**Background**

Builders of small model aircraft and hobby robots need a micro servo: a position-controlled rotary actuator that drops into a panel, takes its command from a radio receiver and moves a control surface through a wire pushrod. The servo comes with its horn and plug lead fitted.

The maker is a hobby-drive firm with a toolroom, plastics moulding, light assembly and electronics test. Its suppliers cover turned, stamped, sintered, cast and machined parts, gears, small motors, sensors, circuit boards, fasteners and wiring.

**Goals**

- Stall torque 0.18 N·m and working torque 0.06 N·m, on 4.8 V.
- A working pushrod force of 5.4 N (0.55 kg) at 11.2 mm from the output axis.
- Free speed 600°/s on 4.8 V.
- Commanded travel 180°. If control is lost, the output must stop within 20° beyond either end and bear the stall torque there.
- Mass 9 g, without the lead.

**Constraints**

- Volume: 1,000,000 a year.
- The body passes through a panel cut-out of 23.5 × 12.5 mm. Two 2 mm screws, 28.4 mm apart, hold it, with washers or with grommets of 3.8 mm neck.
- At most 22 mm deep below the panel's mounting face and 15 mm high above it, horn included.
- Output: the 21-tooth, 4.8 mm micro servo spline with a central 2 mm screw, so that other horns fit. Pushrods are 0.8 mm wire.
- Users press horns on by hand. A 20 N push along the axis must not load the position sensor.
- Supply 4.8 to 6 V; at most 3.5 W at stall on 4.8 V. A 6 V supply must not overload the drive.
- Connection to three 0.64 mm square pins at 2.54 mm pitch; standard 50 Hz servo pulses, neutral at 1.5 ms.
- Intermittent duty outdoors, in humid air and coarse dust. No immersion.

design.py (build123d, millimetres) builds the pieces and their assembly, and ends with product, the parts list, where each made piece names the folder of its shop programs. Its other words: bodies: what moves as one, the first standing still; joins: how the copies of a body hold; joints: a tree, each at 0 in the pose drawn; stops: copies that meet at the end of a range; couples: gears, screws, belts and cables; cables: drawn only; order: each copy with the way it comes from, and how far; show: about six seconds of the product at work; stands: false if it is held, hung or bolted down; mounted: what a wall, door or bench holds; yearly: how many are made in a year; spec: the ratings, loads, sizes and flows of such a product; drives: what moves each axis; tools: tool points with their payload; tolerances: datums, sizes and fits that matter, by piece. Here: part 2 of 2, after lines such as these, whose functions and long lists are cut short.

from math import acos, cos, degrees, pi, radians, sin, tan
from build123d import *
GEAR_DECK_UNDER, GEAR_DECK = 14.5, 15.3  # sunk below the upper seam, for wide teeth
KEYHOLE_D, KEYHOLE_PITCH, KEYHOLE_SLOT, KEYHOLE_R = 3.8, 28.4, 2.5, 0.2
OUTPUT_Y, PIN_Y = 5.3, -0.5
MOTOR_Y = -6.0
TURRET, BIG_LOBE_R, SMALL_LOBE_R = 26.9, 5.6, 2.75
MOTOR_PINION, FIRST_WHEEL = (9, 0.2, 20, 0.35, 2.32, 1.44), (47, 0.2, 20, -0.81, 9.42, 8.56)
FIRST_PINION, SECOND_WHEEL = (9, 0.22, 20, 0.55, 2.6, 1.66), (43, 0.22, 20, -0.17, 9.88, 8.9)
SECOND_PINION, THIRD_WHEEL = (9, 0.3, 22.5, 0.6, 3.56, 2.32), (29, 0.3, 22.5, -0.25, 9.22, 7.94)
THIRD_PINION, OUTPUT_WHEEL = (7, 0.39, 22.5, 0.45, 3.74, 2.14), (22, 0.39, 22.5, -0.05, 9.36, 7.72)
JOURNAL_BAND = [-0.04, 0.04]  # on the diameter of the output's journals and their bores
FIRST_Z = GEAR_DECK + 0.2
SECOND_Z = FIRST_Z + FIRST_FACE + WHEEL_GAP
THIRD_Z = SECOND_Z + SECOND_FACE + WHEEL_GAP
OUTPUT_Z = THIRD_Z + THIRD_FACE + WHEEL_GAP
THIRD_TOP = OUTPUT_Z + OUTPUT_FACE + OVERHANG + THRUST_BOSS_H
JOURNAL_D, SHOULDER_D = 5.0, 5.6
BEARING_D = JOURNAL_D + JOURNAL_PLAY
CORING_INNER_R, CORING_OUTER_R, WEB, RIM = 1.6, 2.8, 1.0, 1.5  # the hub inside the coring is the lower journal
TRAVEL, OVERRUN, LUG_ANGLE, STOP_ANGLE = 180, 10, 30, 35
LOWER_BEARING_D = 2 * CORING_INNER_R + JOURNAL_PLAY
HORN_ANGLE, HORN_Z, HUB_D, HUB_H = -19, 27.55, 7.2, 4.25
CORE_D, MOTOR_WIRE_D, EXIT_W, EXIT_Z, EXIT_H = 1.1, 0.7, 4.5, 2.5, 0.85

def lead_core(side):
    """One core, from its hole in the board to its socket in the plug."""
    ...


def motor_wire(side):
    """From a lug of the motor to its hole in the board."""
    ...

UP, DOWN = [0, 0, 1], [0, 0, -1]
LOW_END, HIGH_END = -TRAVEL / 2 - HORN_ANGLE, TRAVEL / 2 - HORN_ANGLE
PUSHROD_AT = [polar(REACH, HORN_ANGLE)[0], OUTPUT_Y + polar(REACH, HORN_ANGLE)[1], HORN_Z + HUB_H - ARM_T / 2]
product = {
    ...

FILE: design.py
    # The output's journals and their bores are held about their drawn sizes, since their play sets the tilt of the last mesh.
    "tolerances": {
        "Output gear": {"features": [{"at": [JOURNAL_D / 2, 0, TURRET - OUTPUT_Z], "size": JOURNAL_BAND}, {"at": [CORING_INNER_R, 0, WEB], "size": JOURNAL_BAND}]},
        "Top cover": {"features": [{"at": [BEARING_D / 2, OUTPUT_Y, TURRET], "size": JOURNAL_BAND}]},
        "Bearing bridge": {"features": [{"at": [LOWER_BEARING_D / 2, OUTPUT_Y, OUTPUT_Z + WEB], "size": JOURNAL_BAND}]},
    },
    "bodies": {
        "case": ["Middle case-1"],
        "output": ["Output gear-1", "Potentiometer shaft-1", "Horn-1", "Horn screw-1"],
        "third gear": ["Third gear-1"],
        "second gear": ["Second gear-1"],
        "first gear": ["First gear-1"],
        "rotor": ["Motor rotor-1", "Motor pinion-1"],
    },
    # The gear pin is pushed into both its blind seats and shut in; at stall it bears on the upper one with 23 MPa.
    "joins": [
        ["Motor-1", "Middle case-1", "press"],  # on four crush ribs, backed by the bottom cover
        ["Potentiometer-1", "Middle case-1", "press"],  # on six crush ribs, backed by the board
        ["Bearing bridge-1", "Top cover-1", "press"],  # up to four ledges, backed by the middle case
        ["Control board-1", "Potentiometer-1", "solder"],
        ["Motor pinion-1", "Motor rotor-1", "press"],
        ["Horn-1", "Output gear-1", "press"],  # pushed on the spline by hand, then screwed
    ],
    "joints": [
        {"name": "output", "type": "hinge", "on": "case", "moves": "output", "at": [0, OUTPUT_Y, TURRET], "axis": UP, "range": [LOW_END, HIGH_END]},
        {"name": "third gear", "type": "hinge", "on": "case", "moves": "third gear", "at": [0, PIN_Y, (THIRD_Z + THIRD_TOP) / 2], "axis": UP},
        # It runs on the potentiometer's shaft, which itself turns with the output
        {"name": "second gear", "type": "hinge", "on": "case", "moves": "second gear", "at": [0, OUTPUT_Y, (SECOND_Z + OUTPUT_Z) / 2], "axis": UP},
        {"name": "first gear", "type": "hinge", "on": "case", "moves": "first gear", "at": [0, PIN_Y, (FIRST_Z + THIRD_Z) / 2], "axis": UP},
        {"name": "rotor", "type": "hinge", "on": "case", "moves": "rotor", "at": [0, MOTOR_Y, GEAR_DECK_UNDER], "axis": UP},
    ],
    "stops": [{"joint": "output", "at": end, "between": ["Output gear-1", "Top cover-1"]} for end in (LOW_END - OVERRUN, HIGH_END + OVERRUN)],
    "couples": [
        {"follows": "third gear", "drive": "output", "ratio": -OUTPUT_WHEEL[0] / THIRD_PINION[0], "between": ["Third gear-1", "Output gear-1"]},
        {"follows": "second gear", "drive": "third gear", "ratio": -THIRD_WHEEL[0] / SECOND_PINION[0], "between": ["Second gear-1", "Third gear-1"]},
        {"follows": "first gear", "drive": "second gear", "ratio": -SECOND_WHEEL[0] / FIRST_PINION[0], "between": ["First gear-1", "Second gear-1"]},
        {"follows": "rotor", "drive": "first gear", "ratio": -FIRST_WHEEL[0] / MOTOR_PINION[0], "between": ["Motor pinion-1", "First gear-1"]},
    ],
    # Through the bridge the stalled motor takes 0.72 A and gives 1.1 mNm; x 253 x 0.9 a stage that is 0.18 N m.
    # The controller holds the mean current to that, so a 6 V supply gives no more torque. 25500 rpm / 253 gives 0.10 s per 60 degrees.
    "drives": [{"joint": "output", "by": ["Motor-1", "Motor rotor-1"], "rated": 0.06, "peak": 0.18, "speed": 600, "brake": False}],
    "tools": [{"on": "Horn-1", "at": PUSHROD_AT, "payload_kg": 0.55}],
    # Rails: VCC, 4.8 to 6 V and 0.72 A at stall (1 A within a pulse), from the receiver through the red and brown cores (28 AWG) to J1;
    #   +3V3, 5 mA, from regulator U2, for controller U1 and the potentiometer. U1 reads VCC through R2 and R3.
    # Motor: bridge Q1 to Q4 (1.2 A), interlocked by Q5 and Q6, which drives, coasts and brakes it through J2 and the two red wires (30 AWG).
    # Position: the potentiometer's legs stand in the board as RV1; its wiper goes to the ADC of U1.
    # Command: 1 to 2 ms pulses on the yellow core, through R1 to U1. It has no brake or stop button: the receiver's supply is its stop.
    "cables": [
        *({"d": CORE_D, "finish": finish, "through": lead_core(side)} for side, finish in ((-1, "#5a3420 plastic"), (0, "red plastic"), (1, "#f0b020 plastic"))),
        *({"d": MOTOR_WIRE_D, "finish": "red plastic", "through": motor_wire(side)} for side in (-1, 1)),
    ],
    "order": [
        {"group": "motor", "steps": [{"put": ["Motor-1", "Motor rotor-1"]}, {"put": ["Motor pinion-1"], "from": UP, "travel": 4}]},
        # The cover lies upside down; the bridge shuts the output gear in between its two bearings.
        {"group": "cover", "steps": [{"put": ["Top cover-1"]}, {"put": ["Output gear-1"], "from": DOWN, "travel": 16},
                                     {"put": ["Bearing bridge-1"], "from": DOWN, "travel": 9}]},
        {"put": ["Middle case-1"]},
        {"put": ["Gear pin-1"], "from": UP, "travel": 6},
        {"put": ["@motor"], "from": DOWN, "travel": 18},
        {"put": ["Potentiometer-1", "Potentiometer shaft-1"], "from": DOWN, "travel": 24},
        # U1 is loaded with its firmware before the board is fitted.
        {"put": ["Control board-1"], "from": DOWN, "travel": 8},
        # The lead is soldered to the board beforehand, and comes in with it
        {"put": ["Plug-1"], "from": UP, "travel": 35},
        # From here on the case stands on its bottom cover, which backs the motor and the potentiometer.
        {"put": ["Bottom cover-1"], "from": DOWN, "travel": 8},
        {"put": ["First gear-1"], "from": UP, "travel": 13},
        {"put": ["Second gear-1"], "from": UP, "travel": 12},
        {"put": ["Third gear-1"], "from": UP, "travel": 10},
        # A gripper first turns the potentiometer's shaft by its flat, to face the gear's key; the spline is rocked until the teeth mesh.
        {"put": ["@cover"], "from": UP, "travel": 16},
        {"put": [f"Case screw-{k}" for k in range(1, 5)], "from": DOWN, "travel": 22},
        {"put": ["Horn-1"], "from": UP, "travel": 6},
        {"put": ["Horn screw-1"], "from": UP, "travel": 8},
    ],
    "show": [
        {"move": {"output": -HORN_ANGLE}, "seconds": 0.6},
        {"move": {"output": HIGH_END}, "seconds": 1.2},
        {"move": {"output": LOW_END}, "seconds": 2},
        {"move": {"output": 45 - HORN_ANGLE}, "seconds": 1.4},
        {"move": {"output": 0}, "seconds": 0.8},
    ],
    "stands": False,
    "mounted": ["Top cover-1"],
    "spec": {"grams": 9, "volts": 4.8, "watts": 3.5, "mates": [["Top cover-1", f"holes {KEYHOLE_PITCH}"]], "loads": [{"joint": "output", "newton_metres": 0.18}]},
}
